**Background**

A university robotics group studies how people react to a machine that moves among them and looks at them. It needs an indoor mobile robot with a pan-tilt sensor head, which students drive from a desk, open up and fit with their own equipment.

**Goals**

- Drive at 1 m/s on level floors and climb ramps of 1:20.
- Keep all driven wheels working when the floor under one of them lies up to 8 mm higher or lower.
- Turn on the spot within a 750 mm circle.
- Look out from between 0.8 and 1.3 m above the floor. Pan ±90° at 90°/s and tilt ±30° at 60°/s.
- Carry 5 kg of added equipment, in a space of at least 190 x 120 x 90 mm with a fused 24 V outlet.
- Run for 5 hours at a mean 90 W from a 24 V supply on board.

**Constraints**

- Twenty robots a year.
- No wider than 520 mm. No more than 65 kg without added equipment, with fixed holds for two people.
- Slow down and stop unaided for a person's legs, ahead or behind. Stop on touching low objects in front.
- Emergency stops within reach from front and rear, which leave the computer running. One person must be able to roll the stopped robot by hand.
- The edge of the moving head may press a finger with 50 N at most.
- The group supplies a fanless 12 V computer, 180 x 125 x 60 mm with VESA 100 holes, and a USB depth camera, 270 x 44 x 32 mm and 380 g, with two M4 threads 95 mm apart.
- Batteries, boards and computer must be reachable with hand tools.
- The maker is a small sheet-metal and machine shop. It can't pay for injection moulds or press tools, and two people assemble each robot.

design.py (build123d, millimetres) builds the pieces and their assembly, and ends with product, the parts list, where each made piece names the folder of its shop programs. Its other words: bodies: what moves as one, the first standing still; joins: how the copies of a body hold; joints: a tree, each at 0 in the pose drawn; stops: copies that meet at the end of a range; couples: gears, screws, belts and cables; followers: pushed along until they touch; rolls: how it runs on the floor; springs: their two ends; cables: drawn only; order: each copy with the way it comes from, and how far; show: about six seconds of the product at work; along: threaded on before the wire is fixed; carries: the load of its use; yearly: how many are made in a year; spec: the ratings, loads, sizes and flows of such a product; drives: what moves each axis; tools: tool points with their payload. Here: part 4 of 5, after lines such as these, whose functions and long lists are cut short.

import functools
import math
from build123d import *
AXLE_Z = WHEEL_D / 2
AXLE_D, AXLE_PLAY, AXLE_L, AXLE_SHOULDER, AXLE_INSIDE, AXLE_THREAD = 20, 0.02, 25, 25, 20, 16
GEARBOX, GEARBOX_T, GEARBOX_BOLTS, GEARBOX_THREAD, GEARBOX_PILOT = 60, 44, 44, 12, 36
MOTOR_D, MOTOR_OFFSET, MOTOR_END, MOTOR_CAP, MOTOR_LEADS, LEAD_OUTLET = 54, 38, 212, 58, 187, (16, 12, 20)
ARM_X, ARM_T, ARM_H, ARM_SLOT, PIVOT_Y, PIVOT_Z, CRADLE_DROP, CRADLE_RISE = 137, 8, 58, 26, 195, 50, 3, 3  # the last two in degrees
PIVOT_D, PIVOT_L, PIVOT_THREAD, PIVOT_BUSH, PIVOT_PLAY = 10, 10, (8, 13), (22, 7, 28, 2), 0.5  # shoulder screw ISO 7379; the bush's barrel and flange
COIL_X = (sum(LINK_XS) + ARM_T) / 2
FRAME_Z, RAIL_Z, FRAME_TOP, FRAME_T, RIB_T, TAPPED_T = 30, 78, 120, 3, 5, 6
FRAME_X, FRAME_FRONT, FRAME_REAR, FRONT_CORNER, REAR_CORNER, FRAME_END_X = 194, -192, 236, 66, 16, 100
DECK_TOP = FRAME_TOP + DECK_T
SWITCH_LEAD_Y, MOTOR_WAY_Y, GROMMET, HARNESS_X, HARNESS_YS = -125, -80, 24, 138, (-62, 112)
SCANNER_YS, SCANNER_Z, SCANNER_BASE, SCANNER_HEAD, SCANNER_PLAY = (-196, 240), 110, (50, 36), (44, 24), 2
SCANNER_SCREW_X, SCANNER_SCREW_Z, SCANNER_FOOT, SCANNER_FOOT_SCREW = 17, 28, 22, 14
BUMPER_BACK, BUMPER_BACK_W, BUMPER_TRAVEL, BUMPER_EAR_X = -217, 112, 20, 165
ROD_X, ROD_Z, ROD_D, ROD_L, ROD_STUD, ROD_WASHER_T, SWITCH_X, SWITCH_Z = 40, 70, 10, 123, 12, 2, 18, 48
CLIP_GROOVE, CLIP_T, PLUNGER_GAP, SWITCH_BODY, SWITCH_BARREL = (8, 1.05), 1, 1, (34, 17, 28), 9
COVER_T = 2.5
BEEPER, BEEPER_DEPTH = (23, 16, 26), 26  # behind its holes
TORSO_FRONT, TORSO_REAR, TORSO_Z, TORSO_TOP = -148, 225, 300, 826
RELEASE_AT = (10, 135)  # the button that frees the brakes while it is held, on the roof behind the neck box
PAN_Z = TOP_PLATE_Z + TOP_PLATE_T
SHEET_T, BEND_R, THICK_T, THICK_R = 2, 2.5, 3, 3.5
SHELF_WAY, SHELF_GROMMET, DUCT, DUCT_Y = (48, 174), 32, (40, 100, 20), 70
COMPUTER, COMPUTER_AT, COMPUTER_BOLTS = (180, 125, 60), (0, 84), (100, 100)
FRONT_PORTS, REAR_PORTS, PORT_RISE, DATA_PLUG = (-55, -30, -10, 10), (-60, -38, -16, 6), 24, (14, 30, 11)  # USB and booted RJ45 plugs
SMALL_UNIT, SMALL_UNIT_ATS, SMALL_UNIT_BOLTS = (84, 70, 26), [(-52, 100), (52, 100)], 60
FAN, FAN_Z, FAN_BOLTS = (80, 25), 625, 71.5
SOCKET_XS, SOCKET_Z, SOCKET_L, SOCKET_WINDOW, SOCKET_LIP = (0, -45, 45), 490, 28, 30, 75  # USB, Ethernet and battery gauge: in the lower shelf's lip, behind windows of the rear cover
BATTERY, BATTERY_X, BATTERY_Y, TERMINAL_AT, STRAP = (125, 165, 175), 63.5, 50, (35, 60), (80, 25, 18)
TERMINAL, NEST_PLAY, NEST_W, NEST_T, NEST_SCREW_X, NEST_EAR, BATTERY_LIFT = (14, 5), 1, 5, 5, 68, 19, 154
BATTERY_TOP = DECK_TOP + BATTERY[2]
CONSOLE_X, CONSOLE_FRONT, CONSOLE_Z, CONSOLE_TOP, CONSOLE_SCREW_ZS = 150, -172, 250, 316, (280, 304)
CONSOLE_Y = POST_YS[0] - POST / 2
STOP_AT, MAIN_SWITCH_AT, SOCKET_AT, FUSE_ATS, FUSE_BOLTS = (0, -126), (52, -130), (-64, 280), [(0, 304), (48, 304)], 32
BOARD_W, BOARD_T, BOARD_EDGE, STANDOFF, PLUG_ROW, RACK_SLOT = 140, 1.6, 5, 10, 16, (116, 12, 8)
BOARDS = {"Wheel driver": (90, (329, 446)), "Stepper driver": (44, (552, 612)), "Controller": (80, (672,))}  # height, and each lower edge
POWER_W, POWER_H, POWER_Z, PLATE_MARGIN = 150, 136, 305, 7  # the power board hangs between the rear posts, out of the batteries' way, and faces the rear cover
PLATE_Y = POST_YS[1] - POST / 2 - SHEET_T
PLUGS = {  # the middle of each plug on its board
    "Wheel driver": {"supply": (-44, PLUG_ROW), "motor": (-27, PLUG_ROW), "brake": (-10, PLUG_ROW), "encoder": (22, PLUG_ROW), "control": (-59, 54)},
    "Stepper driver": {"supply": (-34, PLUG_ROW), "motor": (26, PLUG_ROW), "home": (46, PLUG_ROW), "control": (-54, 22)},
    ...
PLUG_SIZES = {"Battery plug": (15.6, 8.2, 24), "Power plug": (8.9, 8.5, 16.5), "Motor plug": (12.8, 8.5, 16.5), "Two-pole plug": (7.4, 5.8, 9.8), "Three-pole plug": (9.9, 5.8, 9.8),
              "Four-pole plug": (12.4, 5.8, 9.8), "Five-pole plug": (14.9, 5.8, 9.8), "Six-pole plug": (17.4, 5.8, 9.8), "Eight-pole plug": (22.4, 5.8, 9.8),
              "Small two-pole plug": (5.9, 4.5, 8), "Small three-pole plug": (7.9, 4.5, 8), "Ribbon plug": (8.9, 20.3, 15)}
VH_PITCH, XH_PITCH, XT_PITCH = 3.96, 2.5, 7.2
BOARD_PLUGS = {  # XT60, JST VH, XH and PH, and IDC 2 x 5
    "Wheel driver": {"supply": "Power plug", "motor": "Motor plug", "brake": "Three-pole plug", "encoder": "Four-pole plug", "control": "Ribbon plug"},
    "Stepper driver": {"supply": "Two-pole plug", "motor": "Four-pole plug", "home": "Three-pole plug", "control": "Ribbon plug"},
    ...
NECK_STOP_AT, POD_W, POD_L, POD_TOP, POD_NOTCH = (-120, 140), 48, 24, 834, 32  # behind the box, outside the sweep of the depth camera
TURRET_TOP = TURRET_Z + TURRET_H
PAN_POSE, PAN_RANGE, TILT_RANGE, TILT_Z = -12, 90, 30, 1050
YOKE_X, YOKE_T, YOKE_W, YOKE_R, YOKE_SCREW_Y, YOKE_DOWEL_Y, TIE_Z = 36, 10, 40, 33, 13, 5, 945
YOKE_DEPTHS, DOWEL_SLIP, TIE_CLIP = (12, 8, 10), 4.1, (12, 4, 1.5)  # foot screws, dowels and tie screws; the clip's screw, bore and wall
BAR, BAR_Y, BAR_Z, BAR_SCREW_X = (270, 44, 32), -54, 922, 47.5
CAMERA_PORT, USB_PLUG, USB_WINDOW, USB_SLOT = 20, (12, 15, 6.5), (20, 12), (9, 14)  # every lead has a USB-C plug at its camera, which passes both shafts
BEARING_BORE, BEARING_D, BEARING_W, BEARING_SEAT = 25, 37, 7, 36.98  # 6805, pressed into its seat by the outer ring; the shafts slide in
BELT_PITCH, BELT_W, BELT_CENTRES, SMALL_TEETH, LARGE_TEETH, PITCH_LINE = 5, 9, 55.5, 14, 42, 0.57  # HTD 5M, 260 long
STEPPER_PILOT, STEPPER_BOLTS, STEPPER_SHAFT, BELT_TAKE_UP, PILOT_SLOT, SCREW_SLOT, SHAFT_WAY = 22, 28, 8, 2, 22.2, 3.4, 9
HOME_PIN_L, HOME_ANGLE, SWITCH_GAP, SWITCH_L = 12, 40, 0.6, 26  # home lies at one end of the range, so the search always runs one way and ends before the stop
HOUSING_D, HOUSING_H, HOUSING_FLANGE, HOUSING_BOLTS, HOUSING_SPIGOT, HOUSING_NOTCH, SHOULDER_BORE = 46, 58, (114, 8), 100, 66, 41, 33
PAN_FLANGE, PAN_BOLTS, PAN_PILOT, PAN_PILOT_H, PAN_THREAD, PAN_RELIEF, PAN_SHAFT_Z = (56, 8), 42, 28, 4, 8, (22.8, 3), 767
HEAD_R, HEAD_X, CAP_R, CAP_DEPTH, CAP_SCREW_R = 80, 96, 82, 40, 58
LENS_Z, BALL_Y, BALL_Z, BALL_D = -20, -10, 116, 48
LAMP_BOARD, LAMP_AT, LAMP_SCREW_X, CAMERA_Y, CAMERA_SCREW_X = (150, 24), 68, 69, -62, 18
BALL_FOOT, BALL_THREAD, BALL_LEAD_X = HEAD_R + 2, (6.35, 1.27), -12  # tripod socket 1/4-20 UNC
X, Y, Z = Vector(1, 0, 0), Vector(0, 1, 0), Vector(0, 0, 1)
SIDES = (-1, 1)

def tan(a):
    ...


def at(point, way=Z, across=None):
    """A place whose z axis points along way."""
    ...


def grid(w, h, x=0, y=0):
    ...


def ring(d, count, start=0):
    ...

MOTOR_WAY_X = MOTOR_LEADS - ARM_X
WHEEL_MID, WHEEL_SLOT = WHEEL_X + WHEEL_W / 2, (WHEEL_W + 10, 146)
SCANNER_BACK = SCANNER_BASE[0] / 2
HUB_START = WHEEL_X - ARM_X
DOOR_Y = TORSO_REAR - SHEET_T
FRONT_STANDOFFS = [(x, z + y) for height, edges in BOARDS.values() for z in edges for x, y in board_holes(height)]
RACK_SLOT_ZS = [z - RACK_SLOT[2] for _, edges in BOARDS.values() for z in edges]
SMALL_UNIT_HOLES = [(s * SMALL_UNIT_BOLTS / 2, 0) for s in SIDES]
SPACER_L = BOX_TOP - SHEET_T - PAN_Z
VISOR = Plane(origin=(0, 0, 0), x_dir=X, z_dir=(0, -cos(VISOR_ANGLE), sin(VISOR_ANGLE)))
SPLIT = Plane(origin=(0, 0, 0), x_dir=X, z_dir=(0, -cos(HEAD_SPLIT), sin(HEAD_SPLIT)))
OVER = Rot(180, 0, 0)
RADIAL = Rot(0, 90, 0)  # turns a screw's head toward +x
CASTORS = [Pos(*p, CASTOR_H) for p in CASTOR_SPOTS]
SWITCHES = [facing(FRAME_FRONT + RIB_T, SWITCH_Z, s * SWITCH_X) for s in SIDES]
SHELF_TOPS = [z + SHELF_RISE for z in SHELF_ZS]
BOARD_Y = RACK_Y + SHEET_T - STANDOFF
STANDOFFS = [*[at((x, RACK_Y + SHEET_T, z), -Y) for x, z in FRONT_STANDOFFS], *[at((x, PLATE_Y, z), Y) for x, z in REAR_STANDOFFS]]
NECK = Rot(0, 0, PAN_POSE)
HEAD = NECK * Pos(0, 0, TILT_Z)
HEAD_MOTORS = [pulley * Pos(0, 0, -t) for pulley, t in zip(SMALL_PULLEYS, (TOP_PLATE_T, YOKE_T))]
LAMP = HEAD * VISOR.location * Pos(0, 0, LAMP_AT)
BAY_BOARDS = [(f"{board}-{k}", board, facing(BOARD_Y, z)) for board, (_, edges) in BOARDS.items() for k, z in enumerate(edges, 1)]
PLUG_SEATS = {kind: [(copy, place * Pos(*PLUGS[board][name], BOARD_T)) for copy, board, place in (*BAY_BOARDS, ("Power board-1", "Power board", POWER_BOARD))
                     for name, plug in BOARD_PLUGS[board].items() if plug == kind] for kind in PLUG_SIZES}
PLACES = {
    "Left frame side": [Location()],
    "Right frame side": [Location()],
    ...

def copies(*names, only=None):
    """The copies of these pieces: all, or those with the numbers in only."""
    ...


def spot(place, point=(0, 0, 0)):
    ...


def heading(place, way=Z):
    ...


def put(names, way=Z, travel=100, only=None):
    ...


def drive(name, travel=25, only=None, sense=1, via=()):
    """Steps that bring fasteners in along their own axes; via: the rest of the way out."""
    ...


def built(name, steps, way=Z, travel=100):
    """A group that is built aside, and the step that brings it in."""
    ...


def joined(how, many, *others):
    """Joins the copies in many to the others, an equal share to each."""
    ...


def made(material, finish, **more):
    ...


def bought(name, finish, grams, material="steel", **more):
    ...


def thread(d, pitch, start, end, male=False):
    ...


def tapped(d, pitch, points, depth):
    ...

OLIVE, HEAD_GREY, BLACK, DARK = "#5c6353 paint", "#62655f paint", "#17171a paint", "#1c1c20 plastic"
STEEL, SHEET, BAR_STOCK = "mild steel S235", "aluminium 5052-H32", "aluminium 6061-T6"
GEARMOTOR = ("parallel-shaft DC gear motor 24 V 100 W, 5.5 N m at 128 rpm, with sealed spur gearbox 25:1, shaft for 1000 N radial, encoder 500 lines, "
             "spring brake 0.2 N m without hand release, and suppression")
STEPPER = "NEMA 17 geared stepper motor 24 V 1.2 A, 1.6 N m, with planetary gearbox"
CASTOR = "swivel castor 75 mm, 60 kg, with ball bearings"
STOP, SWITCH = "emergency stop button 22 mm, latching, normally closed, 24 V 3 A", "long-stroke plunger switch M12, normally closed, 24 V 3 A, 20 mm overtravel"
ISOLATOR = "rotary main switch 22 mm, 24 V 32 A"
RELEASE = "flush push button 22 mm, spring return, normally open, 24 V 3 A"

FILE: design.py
MADE = {
    **dict.fromkeys(["Left frame side", "Right frame side", "Frame front", "Front rib", "Rear rib", "Pivot hanger", "Spine", "Front castor plate", "Rear castor plate", "Spring guide",
                     "Cradle arm", "Cradle tube", "Cradle link", "Spring seat", "Grip arm", "Bumper band", "Bumper back"], made(STEEL, BLACK)),
    "Bumper plate": made(STEEL, "#33363a paint"),
    "Bumper rubber": made("rubber EPDM", "black rubber"),
    "Bumper rod": made("stainless steel 303", "stainless steel", threads=[thread(6, 1, (0, 0, -2), (0, 0, -ROD_STUD), True)]),
    "Bumper bush": made("acetal (POM)", "white plastic"),  # the PTFE-filled bearing grade, POM-C with 20% PTFE: plain acetal would jam when the bumper is hit at one end
    **dict.fromkeys(["Bumper spring", "Cradle spring"], made("spring steel", "steel")),
    "Pan shaft": made("free-cutting steel 11SMnPb30", "blackened steel", threads=[thread(BEARING_BORE, 1.5, (0, 0, 0), (0, 0, PAN_THREAD), True)]),
    "Tilt shaft": made("free-cutting steel 11SMnPb30", "blackened steel"),
    **dict.fromkeys(["Wheel hub", "Skirt pillar", "Pan housing", "Pan spacer", "Yoke plate", "Large pulley", "Tilt spacer", "Head hub"], made(BAR_STOCK, "aluminium")),
    **dict.fromkeys(["Turret", "Grip"], made(BAR_STOCK, BLACK)),
    "Post": made("aluminium 6063-T6", "aluminium"),
    **dict.fromkeys(["Scanner bracket", "Battery nest", "Battery clamp", "Board plate", "Computer shelf", "Shelf", "Payload tray", "Top plate", "Yoke tie", "Head disc"], made(SHEET, "aluminium")),
    **dict.fromkeys(["Deck", "Rack panel", "Left arched bracket", "Right arched bracket", "Shell bracket", "Front neck box", "Rear neck box", "Camera bracket"], made(SHEET, BLACK)),
    "Console": made(SHEET, "#353c33 paint"),
    "Rear cover": made(SHEET, OLIVE),
    "Battery foam": made("foam", "black foam"),
    **dict.fromkeys(["Skirt", "Left shell", "Right shell"], made("ABS", OLIVE)),
    **dict.fromkeys(["Ledge", "Brow", "Roof"], made("PA12", OLIVE)),
    **dict.fromkeys(["Left pad", "Right pad"], made("PA12", "#d9d8c8 plastic")),
    "Wheel guard": made("PA12", DARK),
    "Belt guard": made("PA12", "#c9cbc8 plastic"),
    "Name plate": made("acrylic", "#e4e5d6 plastic"),
    **dict.fromkeys(["Face shell", "Rear shell", "Head cap"], made("PA12", HEAD_GREY)),
    "Visor": made("resin", "#e0ae3c plastic"),  # translucent amber
    **dict.fromkeys([*BOARDS, "Power board", "Lamp board"], made("FR4", "black plastic")),
    "Pivot axle": made("steel C45", "blackened steel"),
}

BOUGHT = {
    "Drive motor": bought(GEARMOTOR, BLACK, 2150, threads=tapped(5, 0.8, grid(GEARBOX_BOLTS, GEARBOX_BOLTS), -GEARBOX_THREAD)),
    "Drive motor shaft": bought(GEARMOTOR, "steel", 190, threads=[thread(6, 1, (0, 0, HUB_START + AXLE_L), (0, 0, HUB_START + AXLE_L - AXLE_THREAD))]),
    "Key": bought("parallel key DIN 6885 A 6x6x20", "steel", 5),
    **dict.fromkeys(["Wheel washer", "Guide washer"], bought("shaft end washer 6.6 x 28 x 3", "zinc steel", 14)),
    "Pivot bush": bought("flanged polyurethane suspension bush 10 x 22 x 7, 90 Shore A, 500 N/mm radial", "black rubber", 4, "polyurethane"),
    "Pivot screw, thread lock": bought("shoulder screw ISO 7379 10 x 10, M8", "blackened steel", 21, threads=[thread(PIVOT_THREAD[0], 1.25, (0, 0, 0), (0, 0, -PIVOT_THREAD[1]), True)]),
    "Link bush": bought("flanged plain bush ISO 3547 15 x 17 x 9, steel-backed, PTFE-lined", "zinc steel", 5),
    "Thrust washer": bought("hardened axial washer AS 1528, 15 x 28 x 1", "steel", 3),
    "Stop ring": bought("rubber buffer ring for a 12 mm rod, 20 x 4", "black rubber", 1, "rubber"),
    **dict.fromkeys(["Catch pin", "Stop pin", "Yoke dowel"], bought("hardened dowel pin ISO 8734 4x16", "steel", 1.6)),
    "Home pin": bought("hardened dowel pin ISO 8734 4x12", "steel", 1.2),
    "Tyre": bought("polyurethane tyre 150 x 34, bore 120", "black rubber", 330, "polyurethane"),
    "Castor top": bought(CASTOR, "zinc steel", 200),
    "Castor fork": bought(CASTOR, "zinc steel", 220),
    "Castor wheel": bought(CASTOR, "#3a3a3c plastic", 110, "polyurethane"),
    "Bumper switch": bought(SWITCH, DARK, 30, "plastic", threads=[thread(12, 1, (0, 0, 0), (0, 0, SWITCH_BARREL), True)]),
    "Switch plunger": bought(SWITCH, "steel", 6),
    "Switch nut": bought("panel nut M12x1", "zinc steel", 4, threads=tapped(12, 1, [(0, 0)], 3)),
    "Grommet": bought("rubber grommet for a 24 mm hole", "black rubber", 3, "rubber"),
    "Shelf grommet": bought("rubber grommet for a 32 mm hole", "black rubber", 3, "rubber"),
    "Edge strip": bought("rubber edge strip for 2 mm sheet, 245 long", "black rubber", 2, "rubber"),
    **dict.fromkeys(["Cable clip", "Harness clip"], bought("P-clip for an 8 mm bundle", DARK, 1, "plastic")),
    "Cable duct": bought("self-adhesive cable duct 40 x 20 with snap-on lid, 100 long", "#8e9194 plastic", 20, "plastic"),
    "Scanner": bought("obstacle laser scanner 24 V 3 W, 270 degrees, with two field outputs (PNP, on while clear)", DARK, 130, "plastic",
                      threads=[thread(3, 0.5, (s * SCANNER_SCREW_X, SCANNER_BACK, SCANNER_SCREW_Z), (s * SCANNER_SCREW_X, SCANNER_BACK - 6, SCANNER_SCREW_Z)) for s in SIDES]),
    "Beeper": bought("self-adhesive pulsing beeper 24 V 15 mA, 85 dB", DARK, 10, "plastic"),
    "Terminal boot": bought("rubber terminal boot for a 14 mm post", "black rubber", 2, "rubber"),
    "Battery": bought("lead gel battery 12 V 28 Ah with carrying strap", "#2b2b2e plastic", 8000, "plastic"),
    "Slot nut": bought("spring-ball slot nut M5 for a 6 mm slot", "zinc steel", 5, threads=[thread(5, 0.8, (0, 0, -0.5), (0, 0, -5.3))]),
    "Stop button": bought(STOP, "#d3202a plastic", 25, "plastic", threads=[thread(22, 1, (0, 0, 0), (0, 0, -16), True)]),
    "Stop collar": bought("yellow legend ring for a 22 mm stop button", "#d6cf3a plastic", 3, "plastic"),
    "Stop contact block": bought(STOP, DARK, 25, "plastic", threads=tapped(22, 1, [(0, 0)], -15)),
    "Main switch": bought(ISOLATOR, "#9a9f9b plastic", 30, "plastic", threads=[thread(22, 1, (0, 0, 0), (0, 0, -16), True)]),
    "Main switch block": bought(ISOLATOR, DARK, 50, "plastic", threads=tapped(22, 1, [(0, 0)], -15)),
    "Charge socket": bought("panel socket XLR 3-pole (plus, minus, drive inhibit), 24 V 10 A, M22", "#6b6d70 plastic", 20, "plastic", threads=[thread(22, 1, (0, 0, 0), (0, 0, -14), True)]),
    **{name: bought(kind, DARK, 15, "plastic", threads=[thread(22, 1, (0, 0, 0), (0, 0, -SOCKET_L), True)]) for name, kind in (
        ("USB socket", "USB panel feed-through socket M22"), ("Ethernet socket", "Ethernet panel feed-through socket M22"), ("Battery gauge", "LED battery gauge 24 V 10 mA, M22"))},
    "Release button": bought(RELEASE, DARK, 15, "plastic", threads=[thread(22, 1, (0, 0, 0), (0, 0, -16), True)]),
    "Release contact block": bought(RELEASE, DARK, 25, "plastic", threads=tapped(22, 1, [(0, 0)], -15)),
    **dict.fromkeys(["Socket nut", "Data socket nut"], bought("panel nut M22x1", "zinc steel", 8, threads=tapped(22, 1, [(0, 0)], 4))),
    "Fuse holder": bought("panel holder with blade fuse, 32 V (main 25 A, charge 10 A)", "#dcdfe2 plastic", 15, "plastic"),
    "Battery plug": bought("XT60 header and plug, 2-pole, 30 A", "#d9b323 plastic", 7, "plastic"),
    "Power plug": bought("JST VH header and plug, 2-pole, 10 A", "#efeee4 plastic", 1.3, "plastic"),
    "Motor plug": bought("JST VH header and plug, 3-pole, 10 A", "#efeee4 plastic", 1.9, "plastic"),
    **{f"{word}-pole plug": bought(f"JST XH header and plug, {n}-pole, 3 A", "#efeee4 plastic", 0.25 * n, "plastic")
       for n, word in ((2, "Two"), (3, "Three"), (4, "Four"), (5, "Five"), (6, "Six"), (8, "Eight"))},
    **{f"Small {word}-pole plug": bought(f"JST PH header and plug, {n}-pole, 2 A", "#efeee4 plastic", 0.15 * n, "plastic") for n, word in ((2, "two"), (3, "three"))},
    "Ribbon plug": bought("IDC box header and socket, 2 x 5", "#8e9194 plastic", 2.8, "plastic"),
    "Computer": bought("fanless box computer 12 V 45 W, VESA 100", "#26282c paint", 1600, "aluminium", threads=tapped(4, 0.7, grid(*COMPUTER_BOLTS), 8)),
    "Converter": bought("DC-DC converter 24 V to 12 V 8 A, potted", "aluminium", 250, "aluminium", threads=tapped(4, 0.7, SMALL_UNIT_HOLES, 8)),
    "Radio": bought("Wi-Fi radio 12 V 4 W", "#d8d8d8 plastic", 110, "plastic", threads=tapped(4, 0.7, SMALL_UNIT_HOLES, 8)),
    "Fan": bought("fan 80 x 25, 24 V 1.5 W", DARK, 75, "plastic"),
    "Fan guard": bought("finger guard for an 80 mm fan", "zinc steel", 22),
    "Box spacer": bought("hexagon spacer M4 x 70, female both ends", "aluminium", 7, "aluminium", threads=[thread(4, 0.7, (0, 0, 0), (0, 0, 10)), thread(4, 0.7, (0, 0, SPACER_L), (0, 0, SPACER_L - 10))]),
    "Head motor": bought(STEPPER, "#2a2a2d paint", 440, threads=tapped(3, 0.5, ring(STEPPER_BOLTS, 4, 45), -8)),
    "Head motor shaft": bought(STEPPER, "steel", 15),
    "Small pulley": bought("timing pulley HTD 5M, 14 teeth, bore 8", "aluminium", 14, "aluminium", threads=[thread(4, 0.7, (8.5, 0, 4), (STEPPER_SHAFT / 2, 0, 4))]),
    "Belt": bought("toothed belt HTD 260-5M-9", "black rubber", 9, "rubber"),
    "Home switch": bought("inductive home switch M5x0.5, 24 V, NPN", "stainless steel", 3, threads=[thread(5, 0.5, (0, 0, 0), (0, 0, -SWITCH_L), True)]),
    "Home switch nut": bought("lock nut M5x0.5", "stainless steel", 0.5, threads=tapped(5, 0.5, [(0, 0)], 2.5)),
    "Lock nut": bought("shaft lock nut KM5 M25x1.5, self-locking", "steel", 28, threads=tapped(BEARING_BORE, 1.5, [(0, 0)], 7)),
    "Depth camera": bought("USB depth camera 5 V 4 W, with plug-in USB-C lead", "#24262a plastic", 380, "plastic", threads=tapped(4, 0.7, [(s * BAR_SCREW_X, 0) for s in SIDES], 8)),
    "Head camera": bought("USB camera module with lens, 5 V 1 W, with plug-in USB-C lead", DARK, 25, "plastic"),
    "Ball camera": bought("USB ball camera 5 V 1 W, with plug-in USB-C lead", "#3a4260 plastic", 70, "plastic", threads=tapped(*BALL_THREAD, [(0, 0)], 9)),
    "Ball camera screw": bought("socket cap screw 1/4-20 UNC x 5/8", "blackened steel", 6, threads=[thread(*BALL_THREAD, (0, 0, 0), (0, 0, -15.9), True)]),
}

STANDARD = {
    "ISO4762 M6x10": ["Deck screw, thread lock"],
    "ISO4762 M6x12": ["Castor screw, thread lock", "Housing screw, thread lock"],
    "ISO4762 M6x16": ["Post foot screw, thread lock", "Post top screw, thread lock", "Wheel screw, thread lock"],
    "ISO4762 M6x20": ["Guide screw, thread lock"],
    "ISO4762 M5x12": ["Grip arm screw, thread lock"],
    "ISO4762 M5x18": ["Motor screw, thread lock"],
    "ISO4762 M4x10": ["Pillar screw", "Cover foot screw, thread lock", "Spacer screw"],
    "ISO4762 M4x16": ["Turret screw"],
    "ISO4762 M4x20": ["Yoke screw"],
    "ISO7380 M5x8": ["Rack screw, thread lock", "Plate screw, thread lock", "Bracket screw, thread lock", "Clamp screw, thread lock"],
    "ISO7380 M5x10": ["Console screw, thread lock", "Tray screw, thread lock"],
    "ISO7380 M6x20": ["Grip screw, thread lock"],
    "ISO7380 M4x8": ["Shelf screw, thread lock", "Computer screw, thread lock", "Unit screw, thread lock", "Shell screw", "Rear cover screw, thread lock",
                     "Box screw, thread lock", "Clip screw, thread lock", "Depth camera screw", "Disc screw, thread lock"],
    "ISO7380 M4x10": ["Skirt screw", "Tie screw, thread lock", "Belt guard screw, thread lock", "Scanner foot screw, thread lock", "Harness screw, thread lock"],
    "ISO7380 M4x35": ["Fan screw"],
    "ISO7380 M4x12": ["Nest screw, thread lock", "Wheel guard screw, thread lock"],
    "ISO7380 M3x6": ["Board screw", "Scanner screw, thread lock"],
    "ISO7380 M3x10": ["Fuse holder screw", "Pan motor screw, thread lock", "Cap screw"],
    "ISO7380 M3x16": ["Tilt motor screw, thread lock"],
    "TAPPING 2.9x9.5": ["Pad screw", "Drum screw", "Lamp screw", "Head camera screw"],
    "ISO10511 M4": ["Fan nut"],
    "ISO7040 M6": ["Rod nut"],
    "ISO4026 M5x8": ["Large pulley set screw, thread lock", "Hub set screw, thread lock"],
    "ISO4026 M4x5": ["Small pulley set screw, thread lock"],
    "ISO7089 M3": ["Head motor washer"],
    "ISO7089 M4": ["Skirt washer"],
    "ISO7089 M10": ["Rod washer"],
    "DIN6799 8": ["Rod clip"],
    "CLINCH M3": ["Fuse holder nut"],
    "CLINCH M4": ["Deck nut", "Bracket nut", "Shelf nut", "Tongue nut", "Clip nut"],
    "STANDOFF M3x10": ["Standoff"],
    "INSERT M4x6": ["Brow insert"],
    "BEARING 6805": ["Bearing outer ring", "Bearing inner ring"],
}

WHEELS = ("left", "right")
CORNERS = [f"{end} {side}" for end in ("front", "rear") for side in WHEELS]
BODIES = {
    "base": copies("Deck"),
    **{f"{side} cradle": [*copies("Cradle arm", "Cradle tube", "Spring seat", "Drive motor", only=[k]), *copies("Cradle link", "Link bush", only=[2 * k - 1, 2 * k]),
                          *copies("Motor screw, thread lock", only=range(4 * k - 3, 4 * k + 1))] for k, side in enumerate(WHEELS, 1)},
    **{f"{side} wheel": copies("Drive motor shaft", "Key", "Wheel hub", "Tyre", "Wheel washer", "Wheel screw, thread lock", only=[k]) for k, side in enumerate(WHEELS, 1)},
    **{f"{end} castor": copies("Castor fork", only=[k]) for k, end in enumerate(CORNERS, 1)},
    **{f"{end} castor wheel": copies("Castor wheel", only=[k]) for k, end in enumerate(CORNERS, 1)},
    "bumper": copies("Bumper plate", "Bumper band", "Bumper rubber", "Bumper back", "Bumper rod", "Rod nut", "Rod clip", "Rod washer"),
    **{f"{side} plunger": copies("Switch plunger", only=[k]) for k, side in enumerate(WHEELS, 1)},
    "neck": [*copies("Pan shaft", "Pan spacer", "Lock nut", "Turret", "Turret screw", "Yoke plate", "Yoke dowel", "Yoke screw", "Yoke tie", "Clip nut", "Cable clip", "Clip screw, thread lock", "Camera bracket",
                     "Tie screw, thread lock", "Depth camera", "Depth camera screw", "Tilt motor screw, thread lock", "Belt guard", "Belt guard screw, thread lock"),
             *copies("Large pulley", "Large pulley set screw, thread lock", "Home pin", "Catch pin", only=[1]), *copies("Head motor", "Home switch", "Home switch nut", "Belt", only=[2]),
             *copies("Bearing inner ring", only=[1, 2]), *copies("Bearing outer ring", "Stop pin", only=[3, 4]), *copies("Head motor washer", only=[5, 6, 7, 8])],
    "head": [*copies("Tilt shaft", "Tilt spacer", "Head hub", "Hub set screw, thread lock", "Head disc", "Disc screw, thread lock", "Face shell", "Rear shell", "Drum screw",
                     "Visor", "Lamp board", "Lamp screw", "Head camera", "Head camera screw", "Ball camera", "Ball camera screw", "Head cap", "Cap screw"),
             *copies("Large pulley", "Large pulley set screw, thread lock", "Home pin", "Catch pin", only=[2]), *copies("Bearing inner ring", only=[3, 4])],
    **{f"{axis} pinion": copies("Head motor shaft", "Small pulley", "Small pulley set screw, thread lock", only=[k]) for k, axis in enumerate(("pan", "tilt"), 1)},
}


def hinge(name, on, moves, place, **more):
    return {"name": name, "type": "hinge", "on": on, "moves": moves, "at": spot(place), "axis": heading(place), **more}


JOINTS = [
    *[hinge(f"{side} cradle", "base", f"{side} cradle", at((s * COIL_X, PIVOT_Y, PIVOT_Z), -X), range=[-CRADLE_DROP, CRADLE_RISE]) for s, side in zip(SIDES, WHEELS)],
    *[hinge(f"{side} wheel", f"{side} cradle", f"{side} wheel", at((s * WHEEL_MID, 0, AXLE_Z), X)) for s, side in zip(SIDES, WHEELS)],
    *[hinge(f"{end} castor", "base", f"{end} castor", castor * Pos(0, 0, -15)) for castor, end in zip(CASTORS, CORNERS)],
    *[hinge(f"{end} castor wheel", f"{end} castor", f"{end} castor wheel", wheel) for wheel, end in zip(PLACES["Castor wheel"], CORNERS)],
    {"name": "bumper", "type": "slide", "on": "base", "moves": "bumper", "at": [0, FRAME_FRONT, ROD_Z], "axis": [0, 1, 0], "range": [0, BUMPER_TRAVEL]},
    *[{"name": f"{side} plunger", "type": "slide", "on": "base", "moves": f"{side} plunger", "at": spot(switch), "axis": [0, 1, 0], "range": [0, BUMPER_TRAVEL + 1]}
      for switch, side in zip(SWITCHES, WHEELS)],
    hinge("pan", "base", "neck", Pos(0, 0, PAN_Z + HOUSING_H / 2), range=[-PAN_RANGE - PAN_POSE, PAN_RANGE - PAN_POSE]),
    hinge("pan motor", "base", "pan pinion", HEAD_MOTORS[0] * OVER),
    hinge("tilt", "neck", "head", HEAD * RADIAL, range=[-TILT_RANGE, TILT_RANGE]),
    hinge("tilt motor", "neck", "tilt pinion", HEAD_MOTORS[1]),
]

SOLDERED = [(f"{kind}-{k}", board) for kind, seats in PLUG_SEATS.items() for k, (board, _) in enumerate(seats, 1)]
BRACKETS, SHELVES = copies("Left arched bracket", "Right arched bracket", "Shell bracket"), copies("Computer shelf", "Shelf")
BAY_STANDOFFS, PLATE_STANDOFFS = range(1, len(FRONT_STANDOFFS) + 1), range(len(FRONT_STANDOFFS) + 1, len(STANDOFFS) + 1)

JOINS = [
    # MIG welds; castor plates and spine are stitched from below, clear of the castors' flanges, so that the frame's top stays flat for the deck
    *[[side, other, "weld"] for k, side in enumerate(copies("Left frame side", "Right frame side"), 1)
      for other in (*copies("Frame front", "Front rib", "Rear rib"), *copies("Pivot hanger", "Front castor plate", "Rear castor plate", only=[k]))],
    *[[plate, other, "weld"] for plate in copies("Front castor plate") for other in ("Frame front-1", "Front rib-1")],
    *joined("weld", copies("Pivot hanger", "Rear castor plate", "Spine"), "Rear rib-1"),
    *joined("weld", copies("Rear castor plate"), *copies("Pivot hanger")),
    *joined("weld", copies("Pivot hanger", "Spring guide"), "Spine-1"),
    # A cradle's inner link lies flush with its tube's end, where the weld is ground flat
    *[join for name in ("Cradle arm", "Cradle link", "Spring seat") for join in joined("weld", copies(name), *copies("Cradle tube"))],
    *joined("weld", copies("Cradle link"), *copies("Spring seat")),
    *joined("weld", ["Bumper band-1", "Bumper back-1"], "Bumper plate-1"),
    ["Bumper rubber-1", "Bumper band-1", "glue"],
    *joined("glue", copies("Battery foam"), *copies("Battery clamp")),
    *joined("rests", copies("Battery"), "Deck-1"),  # in the nest, with room for their cases' scatter, and held down by the clamps' squeezed foam
    ["Name plate-1", "Brow-1", "glue"],
    ["Ledge-1", "Skirt-1", "glue"],
    ["Beeper-1", "Deck-1", "glue"],
    ["Cable duct-1", "Computer shelf-1", "glue"],
    ["Visor-1", "Face shell-1", "glue"],
    *joined("glue", copies("Tyre"), *copies("Wheel hub")),
    *joined("press", copies("Pivot bush"), *copies("Pivot hanger")),
    *joined("press", copies("Link bush"), *copies("Cradle link")),  # drawn at their sizes once fitted in an H7 seat
    *joined("press", copies("Stop ring"), *2 * copies("Spring guide")),
    *[join for how in ("press", "snap") for join in joined(how, copies("Bumper bush"), "Frame front-1", "Front rib-1")],
    *joined("snap", copies("Rod clip"), *copies("Bumper rod")),
    *joined("snap", copies("Grommet"), *3 * ["Deck-1"], "Top plate-1"),
    *joined("snap", copies("Edge strip"), "Rack panel-1"),  # cut to length and pushed round the slot, with its ends butting
    *joined("snap", copies("Shelf grommet"), *SHELVES),
    *joined("press", copies("Terminal boot"), *copies("Battery")),  # over the leads' ring lugs and the battery's own bolts
    *joined("press", copies("Deck nut"), "Deck-1"),
    ["Clip nut-1", "Yoke tie-1", "press"],
    *joined("press", copies("Fuse holder nut"), "Console-1"),
    *joined("press", copies("Standoff", only=BAY_STANDOFFS), "Rack panel-1"),
    *joined("press", copies("Standoff", only=PLATE_STANDOFFS), "Board plate-1"),
    *joined("press", copies("Brow insert"), "Brow-1"),
    *[[plug, board, "solder"] for plug, board in SOLDERED],  # the header is soldered, and its plug pulls out
    *joined("press", copies("Bracket nut"), *BRACKETS),
    *joined("press", copies("Shelf nut"), *SHELVES),
    *joined("press", copies("Tongue nut"), *SHELVES),
    *joined("press", copies("Bearing outer ring"), "Pan housing-1", "Pan housing-1", *copies("Yoke plate")),
    *joined("glue", copies("Bearing inner ring", only=[3, 4]), "Tilt shaft-1"),  # retaining compound; the lock nut clamps those of the pan shaft

    *joined("press", copies("Stop pin"), "Pan housing-1", "Yoke plate-2"),
    *joined("press", copies("Home pin"), *copies("Large pulley")),
    *joined("press", copies("Catch pin"), *copies("Large pulley")),
    *joined("press", copies("Yoke dowel"), "Turret-1"),
]

HEAD_RIGHT, HEAD_REAR = Vector(heading(NECK, X)), Vector(heading(NECK, Y))


def stop_button(k):
    return [put("Stop collar", Z, 20, [k]), put("Stop button", Z, 30, [k]), put("Stop contact block", -Z, 60, [k])]


def head_motor(k, screws):
    way = Vector(heading(HEAD_MOTORS[k - 1]))
    return [put("Head motor + Head motor shaft", -way, 80, [k]), *drive("Head motor washer", only=range(4 * k - 3, 4 * k + 1)), *drive(screws),
            put("Small pulley", way, 40, [k]), *drive("Small pulley set screw, thread lock", 12, [k]),
            *drive("Stop pin", 20, [2 * k - 1, 2 * k]), *drive("Home switch", 40, [k], -1), *drive("Home switch nut", 30, [k])]


def with_plugs(board, way=-Y):
    return built(board.lower(), [{"put": [board]}, {"put": [plug for plug, on in SOLDERED if on == board], "from": list(way), "travel": 25}], way, 30)


def from_the_side(name):
    """Steps that bring each of a pair in from below, round the bumper's switches."""
    return [{"put": [f"{name}-{k}"], "path": [[30 * s, 0, 0], [0, 0, -60]]} for k, s in enumerate(SIDES, 1)]


def cradle(k):
    """Welded, reamed, coated and bushed, then slid onto its end of the pivot axle."""
    out, inner, outer = SIDES[k - 1] * X, 2 * k - 1, 2 * k
    return built(f"cradle {k}", [put("Cradle tube", only=[k]), put("Spring seat", -Z, 30, [k]), put("Cradle link", -out, 20, [inner]), put("Cradle link", out, 110, [outer]),
                                 put("Cradle arm", out, 20, [k]), *drive("Link bush", 15, [inner, outer])], out, 60)


def large_pulley(k):
    return {"group": f"pulley {k}", "steps": [put("Large pulley", only=[k]), *drive("Home pin", 20, [k], -1), *drive("Catch pin", 20, [k], -1)]}


ORDER = [
    # The frame is welded and coated.
    put("Left frame side + Right frame side"), put("Frame front + Front rib + Rear rib"), put("Pivot hanger"), put("Front castor plate + Rear castor plate + Spine"), put("Spring guide", -Z, 20),
    put("Bumper bush", -Y, 20), put("Bumper switch + Switch plunger", Y, 40), *drive("Switch nut", 30), *drive("Pivot bush", 15, sense=-1),
    # The cradles take their axle and their drives on the bench, and go in from below on their jig, before the rear castors.
    put("Stop ring", -Z, 50, [1, 2]), put("Cradle spring", -Z, 90),
    *built("cradles", [put("Pivot axle"), put("Thrust washer", -X, 60), *cradle(1), *cradle(2),
                       *[{"put": copies("Drive motor", "Drive motor shaft", only=[k]), "path": [[-4 * s, 0, 0], [0, 0, -70]]} for k, s in enumerate(SIDES, 1)],
                       *drive("Motor screw, thread lock"), *[put("Key", s * Y, 15, [k]) for k, s in enumerate(SIDES, 1)],
                       *[step for k, s in enumerate(SIDES, 1) for step in built(f"wheel {k}", [put("Wheel hub", only=[k]), put("Tyre", s * X, 40, [k])], s * X, 40)],
                       *drive("Wheel washer"), *drive("Wheel screw, thread lock")], -Z, 140),
    *drive("Pivot screw, thread lock", 70), put("Stop ring", -Z, 20, [3, 4]), *drive("Guide washer"), *drive("Guide screw, thread lock"),
    # Bumper; its steel is welded and coated before the rubber goes on.
    *from_the_side("Rod washer"), *from_the_side("Bumper spring"),
    *built("bumper", [put("Bumper plate"), put("Bumper band", -Z, 50), put("Bumper back", Y, 30), put("Bumper rubber", -Y, 90), put("Bumper rod", Y, 30),
                      *drive("Rod nut", 9.5, via=[[0, 0, -40]])], -Y, 140),
    *from_the_side("Rod clip"), put("Castor top + Castor fork + Castor wheel", -Z), *drive("Castor screw, thread lock", 90),
    # Deck and console
    *built("deck", [put("Deck"), *drive("Deck nut", 15), put("Grommet", Z, 20, [1, 2, 3]), put("Battery nest + Wheel guard + Harness clip + Beeper"), *drive("Nest screw, thread lock"),
                    *drive("Wheel guard screw, thread lock"), *drive("Harness screw, thread lock"),
                    *[step for k in (1, 2) for step in built(f"scanner {k}", [put("Scanner", only=[k]), put("Scanner bracket", only=[k]), *drive("Scanner screw, thread lock", only=[2 * k - 1, 2 * k])])],
                    *drive("Scanner foot screw, thread lock"), put("Post + Skirt pillar"), *drive("Post foot screw, thread lock"), *drive("Pillar screw")]),
    *drive("Deck screw, thread lock"),
    put("Slot nut", Z, 540),  # each is pushed to its height with a gauge, and stays there
    *built("console", [put("Console"), *drive("Fuse holder nut"), put("Fuse holder", -Y, 30), *drive("Fuse holder screw"), put("Charge socket", -Y, 20), *drive("Socket nut"),
                       *stop_button(1), put("Main switch", Z, 30), put("Main switch block", -Z, 60)], Z, 600),
    *drive("Console screw, thread lock"),
    # Power board, rack, brackets, shelves, tray and grips
    *built("power", [put("Board plate"), *drive("Standoff", only=PLATE_STANDOFFS, sense=-1), *with_plugs("Power board-1", Y), *drive("Board screw", only=PLATE_STANDOFFS)], Z, 500),
    *drive("Plate screw, thread lock"),
    *built("rack", [put("Rack panel"), *drive("Standoff", only=BAY_STANDOFFS, sense=-1), put("Edge strip", -Y, 15),
                    *[step for board, _, _ in BAY_BOARDS for step in with_plugs(board)], *drive("Board screw", only=BAY_STANDOFFS)], Z, 500),
    *drive("Rack screw, thread lock"),
    *[step for level, load in enumerate(([put("USB socket + Ethernet socket + Battery gauge", Y, 65), *drive("Data socket nut", 65), put("Cable duct", -Z, 20),
                                         put("Computer"), *drive("Computer screw, thread lock")], [put("Converter + Radio"), *drive("Unit screw, thread lock")])) for step in (
        *[step for k, s in enumerate(SIDES, 2 * level + 1) for step in (
            *built(f"bracket {k}", [{"put": [BRACKETS[k - 1]]}, *drive("Bracket nut", 15, range(3 * k - 2, 3 * k + 1))], s * X),
            *drive("Bracket screw, thread lock", only=[2 * k - 1, 2 * k]))],
        *built(f"shelf {level + 1}", [{"put": [SHELVES[level]]}, *drive("Shelf nut", 15, range(4 * level + 1, 4 * level + 5)),
                                      *drive("Tongue nut", 15, [2 * level + 1, 2 * level + 2]), put("Shelf grommet", Z, 20, [level + 1]), *load], Z, 350),
        *drive("Shelf screw, thread lock", only=range(4 * level + 1, 4 * level + 5)), *([] if level else [put("Payload tray", Z, 220), *drive("Tray screw, thread lock")]))],
    *[step for k, s in enumerate(SIDES, 1) for step in built(f"grip {k}", [put("Grip arm", only=[k]), put("Grip", -Y, 20, [k]), *drive("Grip screw, thread lock", only=[k])], s * X)],
    *drive("Grip arm screw, thread lock"),
    # Top plate with the pan drive, and the covers round it
    *built("top", [put("Top plate"), put("Grommet", Z, 20, [4]), put("Pan housing"), *drive("Housing screw, thread lock"), put("Bearing outer ring + Bearing inner ring", -Z, 30, [1]),
                   put("Pan spacer", Z, 70), put("Bearing outer ring + Bearing inner ring", Z, 30, [2]), *head_motor(1, "Pan motor screw, thread lock"), put("Box spacer"), *drive("Spacer screw")]),
    *drive("Post top screw, thread lock"),
    *built("brow", [put("Brow"), *drive("Brow insert", 15), put("Name plate", -Y, 70)], Z, 170),
    *built("roof", [put("Roof"), *stop_button(2), put("Release button", Z, 30), put("Release contact block", -Z, 60)], Z, 140), *drive("Cover foot screw, thread lock", 40),
    put("Front neck box", -Y, 120), {"put": ["Rear neck box-1"], "path": [[0, 25, 0], [0, 0, 100]]}, *drive("Box screw, thread lock"),
    # Neck and head are built on the bench and lowered into the pan bearings.
    *built("neck", [
        put("Turret"), put("Pan shaft", -Z, 40), *drive("Turret screw", 40), *drive("Yoke dowel"),
        *built("right yoke", [put("Yoke plate", only=[2]), put("Bearing outer ring + Bearing inner ring", HEAD_RIGHT, 30, [4]), *head_motor(2, "Tilt motor screw, thread lock")]),
        *built("left yoke", [put("Yoke plate", only=[1]), put("Bearing outer ring + Bearing inner ring", -HEAD_RIGHT, 30, [3])], Z, 200),
        *drive("Yoke screw", 50), *built("tie", [put("Yoke tie"), *drive("Clip nut", 15), put("Cable clip", HEAD_REAR, 20), *drive("Clip screw, thread lock")], HEAD_REAR, 50),
        put("Camera bracket", -HEAD_REAR, 70), *drive("Tie screw, thread lock"),
        put("Depth camera", -HEAD_REAR, 60), *drive("Depth camera screw", 20),
        put("Tilt shaft", -HEAD_RIGHT, 200), large_pulley(2), {"put": ["@pulley 2"], "from": list(HEAD_RIGHT), "travel": 60}, *drive("Large pulley set screw, thread lock", only=[2]),
        {"put": ["Belt-2"], "in_place": "wound"},  # slipped over both pulleys, and tensioned by the motor's slots
        put("Belt guard", HEAD_RIGHT, 60), *drive("Belt guard screw, thread lock", 40), put("Tilt spacer", -HEAD_RIGHT, 60),
        *[put(name, s * HEAD_RIGHT, 50, [k]) for name in ("Head hub", "Head disc") for k, s in enumerate(SIDES, 1)], *drive("Hub set screw, thread lock", 80), *drive("Disc screw, thread lock"),
        *built("face", [put("Face shell"), put("Visor", heading(LAMP), 30), put("Lamp board", heading(LAMP, -Z), 100), *drive("Lamp screw"), put("Head camera", HEAD_REAR, 100),
                        *drive("Head camera screw"), put("Ball camera", Z, 30), *drive("Ball camera screw", 40)], heading(HEAD * SPLIT.location), 120),
        put("Rear shell", heading(HEAD * SPLIT.location, -Z), 120), *drive("Drum screw"),
        *[put("Head cap", s * HEAD_RIGHT, 30, [k]) for k, s in enumerate(SIDES, 1)], *drive("Cap screw", 50)], Z, 160),
    large_pulley(1), {"put": ["@pulley 1"], "path": [[0, 0, -32], [-260, 0, 0]]}, {"put": ["Lock nut-1"], "path": [[0, 0, -20], [-260, 0, 0]]},
    *drive("Large pulley set screw, thread lock", 25, [1], via=[[0, 0, -8], [-260, 0, 0]]),
    {"put": ["Belt-1"], "in_place": "wound"},  # slipped on from below, before the neck's cables are plugged in
    # The skirt goes on over the head, and the batteries go in from the sides over its rim.
    {"group": "skirt", "steps": [put("Skirt"), put("Left pad + Right pad + Ledge", -Y, 40), *drive("Pad screw")]}, {"put": ["@skirt"], "path": [[0, 0, 170], [0, 25, 0], [0, 0, 930]]},
    put("Skirt washer", Z, 20), *drive("Skirt screw"),
    *[{"put": [f"Battery-{k}"], "path": [[0, 0, BATTERY_LIFT], [280 * s, 0, 0]]} for k, s in enumerate(SIDES, 1)],
    {"put": copies("Terminal boot", only=[1, 2]), "path": [[0, 0, 40], [-150, 0, 0]]}, {"put": copies("Terminal boot", only=[3, 4]), "path": [[0, 0, 40], [150, 0, 0]]},
    *[step for k, s in enumerate(SIDES, 1) for step in ({"group": f"clamp {k}", "steps": [put("Battery clamp", only=[k]), put("Battery foam", -Z, 20, [k])]},
                                                       {"put": [f"@clamp {k}"], "path": [[0, 0, 10], [130 * s, 0, 0]]})],
    *drive("Clamp screw, thread lock"),
    # Side shells and rear cover
    put("Left shell", -X, 150), put("Right shell", X, 150), *drive("Shell screw"),
    *built("rear cover", [put("Rear cover"), put("Fan", -Y, 40), put("Fan guard", -Y, 20), *drive("Fan screw", 40), *drive("Fan nut")], Y, 60), *drive("Rear cover screw, thread lock"),
]

# ---------------------------------------------------------------- wiring

def cable(d, *runs, finish="black rubber"):
    """A cable round its corners, with bends of 3.4 d. A run is a body and corners in its frame; corners without a body only aim a free loop."""
    frames = {"neck": NECK, "head": HEAD, None: NECK}
    corners = [(body, Vector(spot(frames.get(body, Location()), p))) for body, *points in runs for p in points]
    ways = [(b - a).normalized() for (_, a), (_, b) in zip(corners, corners[1:])]
    through = []
    for (body, p), before, after in zip(corners, [ways[0], *ways], [*ways, ways[-1]]):
        back = 3.4 * d * tan(before.get_angle(after) / 2)
        for point, way in ([(p - before * back, before), (p + after * back, after)] if back > 0.3 else [(p, after)]) if body else []:
            if not through or (point - Vector(through[-1][1])).length > 0.5:
                through.append([body, [round(v, 2) for v in point], [round(v, 3) for v in way]])
    return {"d": d, "finish": finish, "through": through}


def front_plug(board, k, name, behind=None, shift=0):
    """From a plug on the rack's front; with behind, back through the slot under its board to that y."""
    x, rise = PLUGS[board][name]
    x, z, face = x + shift, BOARDS[board][1][k], BOARD_Y - BOARD_T
    way = [(x, face - PLUG_SIZES[BOARD_PLUGS[board][name]][2], z + rise), (x, face - PLUG_LOOP, z + rise)]
    return way if behind is None else [*way, (x, face - PLUG_LOOP, z - RACK_SLOT[2]), (x, behind, z - RACK_SLOT[2])]


def power_plug(name, shift=0, z=None):
    """Into a plug of the power board; with z, from that height straight above or below it."""
    x, rise = PLUGS["Power board"][name]
    top = PLATE_Y + STANDOFF + BOARD_T + PLUG_SIZES[BOARD_PLUGS["Power board"][name]][2]
    y = max(REAR_LOOM_Y, top + 13)
    return [*([(shift - x, y, z)] if z else []), (shift - x, y, POWER_Z + rise), (shift - x, top, POWER_Z + rise)]


def along_deck(side, k, name, shift=0):
    """The k-th lead through the two clips beside a battery, then up behind the post to the power board."""
    dx, dz = ring(4.4, 3, 90)[k]
    x, z = side * HARNESS_X + dx, DECK_TOP + sum(TIE_CLIP[1:]) + dz
    return [(x, HARNESS_YS[0] - 45, z), (x, HARNESS_YS[1] + 30, z), (x - side * 10, REAR_LOOM_Y, DECK_TOP + 40 + 4 * k), *power_plug(name, shift, DECK_TOP + 90)]


def through_duct(k, name, shift=0):
    """The k-th of seven leads from the rack's back, over the batteries' way out, and down behind it to the power board."""
    x, z, end = 4.6 * (k - 3), SHELF_TOPS[0] - SHEET_T - DUCT[2] / 2, power_plug(name, shift, OVER_PLATE)
    return [(x, LOOM_Y, z), (x, DROP_Y, z), (end[0][0], DROP_Y, OVER_PLATE), *end]


def through_neck(k, start, *end):
    """The k-th of six cables in the pan shaft; they twist in the free length under it."""
    x, y = ring(10.4, 6, 30)[k]
    low = spot(NECK, (x, y, 700))
    return ("base", *start, (*low[:2], 685), low), ("neck", (x, y, PAN_SHAFT_Z), (x, y, TURRET_TOP + 14), *end)


def through_clip(k):
    """The k-th cable of the pan shaft, up through the clip on the yoke's tie."""
    x, y = ring(4.3, 4, 45)[{5: 0, 1: 1, 2: 2, 0: 3}[k]]
    return [(x, y + YOKE_W / 2 + SHEET_T + sum(TIE_CLIP[1:]), z) for z in (TURRET_TOP + 14, TIE_Z + 23)]


def into_head(k, start, x, z, hole, *end):
    """From the clip in a slack loop to the tilt shaft's window, out at its left end, and back through a hole of the disc."""
    turn = -HEAD_X - 14
    return (*through_neck(k, start, *through_clip(k), (x, SLACK_Y, TILT_Z - 38), (x, SLACK_Y, TILT_Z - 28)), (None, (x, SLACK_Y, TILT_Z + z)),
            ("head", (x, 16, z), (x, -2, z), (turn, -2, z), (turn, *hole), *end))


def to_motor(k, name, j, shift=0):
    """The j-th of four leads: down the rack's back, through the deck and over the front motor, where it flexes with its cradle. Those of the rear motor arch over the front one's travel."""
    s, over = SIDES[k], AXLE_Z + MOTOR_D / 2 + 2.5
    x, outlet = 3.6 * (j - 1.5) - s * MOTOR_WAY_X, s * 5
    arch = [(x, y - MOTOR_OFFSET, FRAME_TOP - 3) for y in (-18, 18)] if s > 0 else []
    return (("base", *front_plug("Wheel driver", k, name, LOOM_Y, shift), (x, LOOM_Y, DECK_TOP + 90), (x, MOTOR_WAY_Y, DECK_TOP + 40), (x, MOTOR_WAY_Y, over), *arch),
            (f"{WHEELS[k]} cradle", (x, outlet, over), (x, outlet, AXLE_Z + LEAD_OUTLET[1] / 2)))


def to_computer(k):
    """From the k-th plug on the computer's front."""
    y = COMPUTER_AT[1] - COMPUTER[1] / 2 - DATA_PLUG[1]
    return [(FRONT_PORTS[k], y, PORT_Z), (FRONT_PORTS[k], y - 15, PORT_Z)]


def behind_computer(k, z):
    """From the k-th plug on the computer's back to the shelves' grommets, and up or down through one to z."""
    y, (x, way_y) = COMPUTER_AT[1] + COMPUTER[1] / 2 + DATA_PLUG[1], grommet_spot(k)
    turn = y + 15 + 4.5 * (len(REAR_PORTS) - 1 - k)
    return [(REAR_PORTS[k], y, PORT_Z), (REAR_PORTS[k], turn, PORT_Z), (REAR_PORTS[-1] + 19, turn, PORT_Z), (x, way_y, PORT_Z), (x, way_y, z)]


def grommet_spot(k):
    x, y = ring(12, 5, 54)[k]
    return SHELF_WAY[0] + x, SHELF_WAY[1] + y


PLUG_LOOP, RISER_Y, LOOM_Y, DROP_Y, REAR_LOOM_Y, SLACK_Y, LOW_SLOT = 29, -70, -41, 144, 197, 58, RACK_SLOT_ZS[0]
PORT_Z, OVER_PLATE, UNDER_PLATE, UNDER_TOP, FAN_LEAD_X = SHELF_TOPS[0] + PORT_RISE, POWER_Z + POWER_H + 21, POWER_Z - 25, 772, 84
RELEASE_Z, SWITCH_TAIL, SCANNER_TOP = TORSO_TOP - COVER_T - 36, FRAME_FRONT + RIB_T + SWITCH_BODY[2], SCANNER_Z + SCANNER_BASE[1]
POLE_X, POLE_Z, POLE_YS = BATTERY_X + TERMINAL_AT[0], BATTERY_TOP + TERMINAL[1] + 2, [BATTERY_Y + s * TERMINAL_AT[1] for s in SIDES]
FUSE_Y, FUSE_Z, (CHARGE_X, MAIN_X) = CONSOLE_Y + 1, FUSE_ATS[0][1], [x for x, _ in FUSE_ATS]
SOCKET_Y, SOCKET_TAIL, BLOCK_Z, BLOCK_FOOT = CONSOLE_Y - THICK_T + 14, DOOR_Y - SOCKET_L - DATA_PLUG[1], CONSOLE_Z - 28, CONSOLE_Z - THICK_T - 36
UNIT_Z, UNIT_YS = SHELF_TOPS[1] + 14, [SMALL_UNIT_ATS[0][1] + s * SMALL_UNIT[1] / 2 for s in SIDES]
RED, RIBBON = "#7a1d1d plastic", "#4a4c50 plastic"
PAN_HOME, TILT_HOME = (spot(frame * switch, (0, 0, -SWITCH_L)) for frame, switch in zip((Location(), NECK.inverse()), PLACES["Home switch"]))

# Rails
#   24 V battery: two 12 V 28 Ah batteries in series, 25 A fuse, main switch, to the power board; charged at 5 A through the socket and its own 10 A fuse.
#   24 V loads: the power board's high-side switch, which opens at 21.4 V and closes again at 23.8 V; below 23.1 V the beeper sounds. It feeds the converter (7.5 A fuse),
#   the payload outlet (3 A), the stop loop (0.5 A), and scanners, fan, beeper and gauge (1 A). With it open, less than 1 mA leaves the batteries.
#   24 V drives: the power board's 35 A relay, whose coil runs through both stop buttons; 10 A to each wheel driver, 3 A to the stepper drivers. The rail is precharged
#   only on arming, and the relay closes at 80% of the supply; disarmed, the rail falls to 0 V, so the controller finds a welded contact by reading it back.
#   24 V release: a 1 A fuse ahead of the switch, through the release button to both brakes.
#   12 V 8 A: the converter, for computer and radio.
#   5 V: the computer's USB ports; 0.4 A for controller, encoders and lamp, and a port for each camera.
# Loads and inputs
#   Wheel motors (5.5 A rated; each driver chops at 9.5 A and reports its current), brakes (0.25 A, shut without current) and encoders: each on its wheel driver.
#   Supply and motor leads are single wires of 1.5 mm2. Bridges, brakes and head drivers have an enable line each. Nothing latches a brake open: to push the robot, the
#   release button is held down.
#   Pan and tilt motors (drivers set to 0.9 A) and home switches: each on its stepper driver; those of the tilt axis pass the pan shaft.
#   Stop buttons, bumper switches, scanners and the charger's inhibit pin: the power board, which reports them to the controller by the sense cable. An open stop loop, a
#   charger's plug or a pulled sense cable clears a latch that drops the relay and all enable lines without software; only a new command sets it again.
#   Without software, an open bumper switch or the front scanner's inner field blocks both motors' forward drive, and the rear scanner's field their reverse.
#   On the front scanner's outer field, and in reverse, the controller keeps to 0.3 m/s.
#   Lamp: the controller, through both shafts. Depth camera: USB through the pan shaft. Head and ball cameras: USB through both shafts.
#   Fan, beeper and gauge: a plug each on the power board. Drivers: a ribbon each from the controller. Controller, radio and the rear sockets: USB and Ethernet to the computer.
CABLES = [
    # Battery, fuses, main switch and charge socket
    cable(4, ("base", (-POLE_X, POLE_YS[1], POLE_Z), (-70, POLE_YS[1], POLE_Z), (0, POLE_YS[1], POLE_Z + 25), (70, POLE_YS[1], POLE_Z), (POLE_X, POLE_YS[1], POLE_Z))),
    cable(3.5, ("base", (POLE_X, POLE_YS[0], POLE_Z), (80, POLE_YS[0], POLE_Z), (MAIN_X + 4, POLE_YS[0], LOW_SLOT), (MAIN_X + 4, -58, LOW_SLOT), (MAIN_X + 4, -75, FUSE_Z),
                (MAIN_X + 4, FUSE_Y, FUSE_Z)), finish=RED),
    cable(3.5, ("base", (MAIN_X - 2, FUSE_Y, FUSE_Z - 3), (MAIN_X - 2, RISER_Y + 6, FUSE_Z - 3), (MAIN_SWITCH_AT[0] + 6, RISER_Y + 6, BLOCK_Z),
                (MAIN_SWITCH_AT[0] + 6, MAIN_SWITCH_AT[1] + 15, BLOCK_Z)), finish=RED),
    cable(3.5, ("base", (*MAIN_SWITCH_AT, BLOCK_FOOT), (*MAIN_SWITCH_AT, 170), *along_deck(1, 0, "battery", XT_PITCH / 2)), finish=RED),
    cable(3.5, ("base", (-POLE_X, POLE_YS[0], POLE_Z), (-10, POLE_YS[0], POLE_Z), (-10, DROP_Y, POLE_Z), (-10, DROP_Y, UNDER_PLATE), *power_plug("battery", -XT_PITCH / 2, UNDER_PLATE))),
    cable(2.5, ("base", (SOCKET_AT[0] + 4, SOCKET_Y, SOCKET_AT[1]), (SOCKET_AT[0] + 4, -58, SOCKET_AT[1]), (CHARGE_X - 3, -58, FUSE_Z - 2), (CHARGE_X - 3, FUSE_Y, FUSE_Z - 2)), finish=RED),
    cable(2.5, ("base", (CHARGE_X + 3, FUSE_Y, FUSE_Z), (CHARGE_X + 3, -76, FUSE_Z), (CHARGE_X + 3, -59, LOW_SLOT), (CHARGE_X + 3, POLE_YS[0] - 5, LOW_SLOT),
                (50, POLE_YS[0] - 4, POLE_Z), (POLE_X, POLE_YS[0] - 4, POLE_Z)), finish=RED),
    cable(2.5, ("base", (SOCKET_AT[0] - 4, SOCKET_Y, SOCKET_AT[1]), (SOCKET_AT[0] - 4, -54, SOCKET_AT[1]), (SOCKET_AT[0] - 4, -44, POLE_Z), (SOCKET_AT[0] - 4, POLE_YS[0] - 4, POLE_Z),
                (-POLE_X, POLE_YS[0] - 4, POLE_Z))),
    cable(2.5, ("base", (SOCKET_AT[0], SOCKET_Y, SOCKET_AT[1] - 5), (SOCKET_AT[0], RISER_Y + 8, SOCKET_AT[1] - 5), (SOCKET_AT[0], RISER_Y + 8, 230), (SOCKET_AT[0], -107, 170),
                *along_deck(-1, 0, "charger"))),
    # Stop buttons, bumper switches, scanners and beeper
    cable(3, ("base", (*STOP_AT, BLOCK_FOOT), (*STOP_AT, 175), *along_deck(1, 1, "stop"))),
    cable(3, ("base", (*NECK_STOP_AT, POD_TOP - THICK_T - 36), (*NECK_STOP_AT, 680), (NECK_STOP_AT[0], REAR_LOOM_Y, 600), (NECK_STOP_AT[0], REAR_LOOM_Y, 440), *power_plug("neck stop"))),
    cable(2.5, ("base", (-SWITCH_X + 6, SWITCH_TAIL, SWITCH_Z), (-SWITCH_X + 6, SWITCH_TAIL + 12, SWITCH_Z), (SWITCH_X - 6, SWITCH_TAIL + 12, SWITCH_Z), (SWITCH_X - 6, SWITCH_TAIL, SWITCH_Z))),
    *[cable(2, ("base", (s * SWITCH_X, SWITCH_TAIL, SWITCH_Z), (s * SWITCH_X, SWITCH_LEAD_Y, SWITCH_Z), (s * 2, SWITCH_LEAD_Y, 100), (s * 2, SWITCH_LEAD_Y, 150 + 2 * s),
                *along_deck(-1, 1, "bumper", s * XH_PITCH / 2))) for s in SIDES],
    cable(3.5, ("base", (0, SCANNER_YS[0] + 12, SCANNER_TOP), (0, SCANNER_YS[0] + 12, SCANNER_TOP + 20), *along_deck(-1, 2, "front scanner"))),
    cable(3.5, ("base", (0, SCANNER_YS[1] - 12, SCANNER_TOP), (0, SCANNER_YS[1] - 12, SCANNER_TOP + 20), *power_plug("rear scanner", 0, DECK_TOP + 90))),
    cable(2.5, ("base", *[spot(PLACES["Beeper"][0], (0, BEEPER[1] / 2 + y, 6)) for y in (0, 15)], *along_deck(1, 2, "beeper"))),
    # Wheel drives and the brakes' release
    *[cable(3, ("base", *front_plug("Wheel driver", k, "supply", LOOM_Y, s * VH_PITCH / 2), *through_duct(3 + 2 * k + (s < 0), side, -s * VH_PITCH / 2)), finish=finish)
      for k, side in enumerate(WHEELS) for s, finish in zip(SIDES, (RED, "black rubber"))],
    *[cable(d, *to_motor(k, name, j, shift)) for k in (0, 1) for j, (name, d, shift) in enumerate((("motor", 3, -VH_PITCH), ("motor", 3, VH_PITCH), ("brake", 3, -XH_PITCH / 2), ("encoder", 3.5, 0)))],
    cable(2, ("base", (RELEASE_AT[0], RELEASE_AT[1] + 8, RELEASE_Z), (RELEASE_AT[0], RELEASE_AT[1] + 8, UNDER_TOP), (NECK_STOP_AT[0] + 2, NECK_STOP_AT[1] + 6, UNDER_TOP),
              (NECK_STOP_AT[0] + 2, NECK_STOP_AT[1] + 6, 680), (NECK_STOP_AT[0] + 2, REAR_LOOM_Y + 4, 600), (NECK_STOP_AT[0] + 2, REAR_LOOM_Y + 4, 420), *power_plug("release")), finish=RED),
    *[cable(2, ("base", (RELEASE_AT[0] - 3 * k, RELEASE_AT[1] - 8, RELEASE_Z), (RELEASE_AT[0] - 3 * k, RELEASE_AT[1] - 8, UNDER_TOP), (-66 - 3 * k, 40, UNDER_TOP), (-66 - 3 * k, LOOM_Y, UNDER_TOP),
                (-66 - 3 * k, LOOM_Y, RACK_SLOT_ZS[k] + 30), *front_plug("Wheel driver", k, "brake", LOOM_Y, XH_PITCH)[::-1]), finish=RED) for k in (0, 1)],
    # Ribbons from the controller
    *[cable(1.2, ("base", *front_plug(board, k, "control"), (x, BOARD_Y - BOARD_T - PLUG_LOOP, front_plug(board, k, "control")[0][2] + 12),
                  (x, BOARD_Y - BOARD_T - PLUG_LOOP, front_plug("Controller", 0, name)[0][2] - 8),
                  *front_plug("Controller", 0, name)[::-1]), finish=RIBBON)
      for board, k, name, x in (("Wheel driver", 0, "left", -77), ("Wheel driver", 1, "right", -74), ("Stepper driver", 0, "pan", -71), ("Stepper driver", 1, "tilt", -68))],
    cable(3.5, ("base", *front_plug("Controller", 0, "sense", LOOM_Y + 4), *through_duct(0, "sense"))),
    cable(3.5, ("base", (0, BOARD_Y - 8, BOARDS["Controller"][1][0] + 68), (0, BOARD_Y - 8, 782), (-48, -36, 782), (-55, -24, 700), *to_computer(0)[::-1])),
    # Pan drive
    *[cable(3, ("base", *front_plug("Stepper driver", k, "supply", LOOM_Y), *through_duct(2 - k, axis))) for k, axis in enumerate(("pan", "tilt"))],
    cable(3.5, ("base", *front_plug("Stepper driver", 0, "motor", -10), (62, -4, 750), (67, 46, 770), (67, 46, 855), (67, 21, 855))),
    cable(3, ("base", *front_plug("Stepper driver", 0, "home", -10), (72, -2, 750), (76, 52, 768), (76, 52, 836), (PAN_HOME[0], 44, 836), (*PAN_HOME[:2], 836), PAN_HOME)),
    # Through the neck
    cable(3.5, *through_neck(3, front_plug("Stepper driver", 1, "motor", -16), (-20, 0, 950), (-20, 0, TILT_Z - BELT_CENTRES - 21))),
    cable(3, *through_neck(2, front_plug("Stepper driver", 1, "home", -6), *through_clip(2), (-10, 30, 1000), (-10, 30, TILT_Z - 24),
                           (-10, TILT_HOME[1], TILT_Z - 24), (-10, *TILT_HOME[1:]), TILT_HOME)),

    cable(3.5, *through_neck(4, to_computer(1), (0, -5.2, BAR_Z + CAMERA_PORT), (0, BAR_Y + BAR[1] / 2 + USB_PLUG[1], BAR_Z + CAMERA_PORT))),
    cable(3, *into_head(5, front_plug("Controller", 0, "lamp", -16), 14, 0, (-9, 42), (-82, -9, 42),
                        *[tuple(VISOR.from_local_coords((PLUGS["Lamp board"]["supply"][0], 0, r))) for r in (42, LAMP_AT)])),
    cable(3, *into_head(0, to_computer(3), 8, -3.5, (-48, -22), (-80, -48, -22), (-55, CAMERA_Y + 5, LENS_Z + 8), (-13, CAMERA_Y + 5, LENS_Z + 8))),
    cable(3, *into_head(1, to_computer(2), 2, 3.5, (0, 50), (-80, 0, 50), (BALL_LEAD_X, BALL_Y, 50), (BALL_LEAD_X, BALL_Y, BALL_FOOT))),
    # Converter, computer and radio
    cable(3.5, ("base", (-70, UNIT_YS[1], UNIT_Z), (-70, grommet_spot(4)[1], UNIT_Z), (*grommet_spot(4), UNIT_Z), (*grommet_spot(4), OVER_PLATE), *power_plug("converter", 0, OVER_PLATE))),
    cable(3.5, ("base", *behind_computer(2, UNIT_Z + 5), (-40, grommet_spot(2)[1], UNIT_Z + 5), (-40, UNIT_YS[1], UNIT_Z + 5))),
    cable(3, ("base", *[(x - s * SMALL_UNIT[0] / 2, y, UNIT_Z) for s, (x, y) in zip(SIDES, SMALL_UNIT_ATS)])),
    cable(3.5, ("base", *behind_computer(3, UNIT_Z), (grommet_spot(3)[0], UNIT_YS[1], UNIT_Z)), finish="#3b5f9e plastic"),
    # The sockets and the gauge stay on the shelf when the rear cover comes off; the fan's lead hangs in a loop, and lets it go 200 back.
    *[cable(4, ("base", *behind_computer(k, SOCKET_Z + 25), (grommet_spot(k)[0], SOCKET_TAIL - 15, SOCKET_Z + 25), (x, SOCKET_TAIL - 15, SOCKET_Z), (x, SOCKET_TAIL, SOCKET_Z)))
      for k, x in enumerate(SOCKET_XS[1::-1])],
    cable(2.5, ("base", (SOCKET_XS[2], DOOR_Y - SOCKET_L, SOCKET_Z), (SOCKET_XS[2], DOOR_Y - SOCKET_L - 10, SOCKET_Z), (72, DOOR_Y - SOCKET_L - 10, SOCKET_Z - 10), (72, REAR_LOOM_Y, POWER_Z + POWER_H),
                *power_plug("gauge"))),
    cable(2.5, ("base", (FAN[0] / 2, DOOR_Y - 12, FAN_Z), (FAN_LEAD_X, DOOR_Y - 12, FAN_Z), (FAN_LEAD_X, DOOR_Y - 18, UNDER_PLATE), *power_plug("fan", 0, UNDER_PLATE))),
]
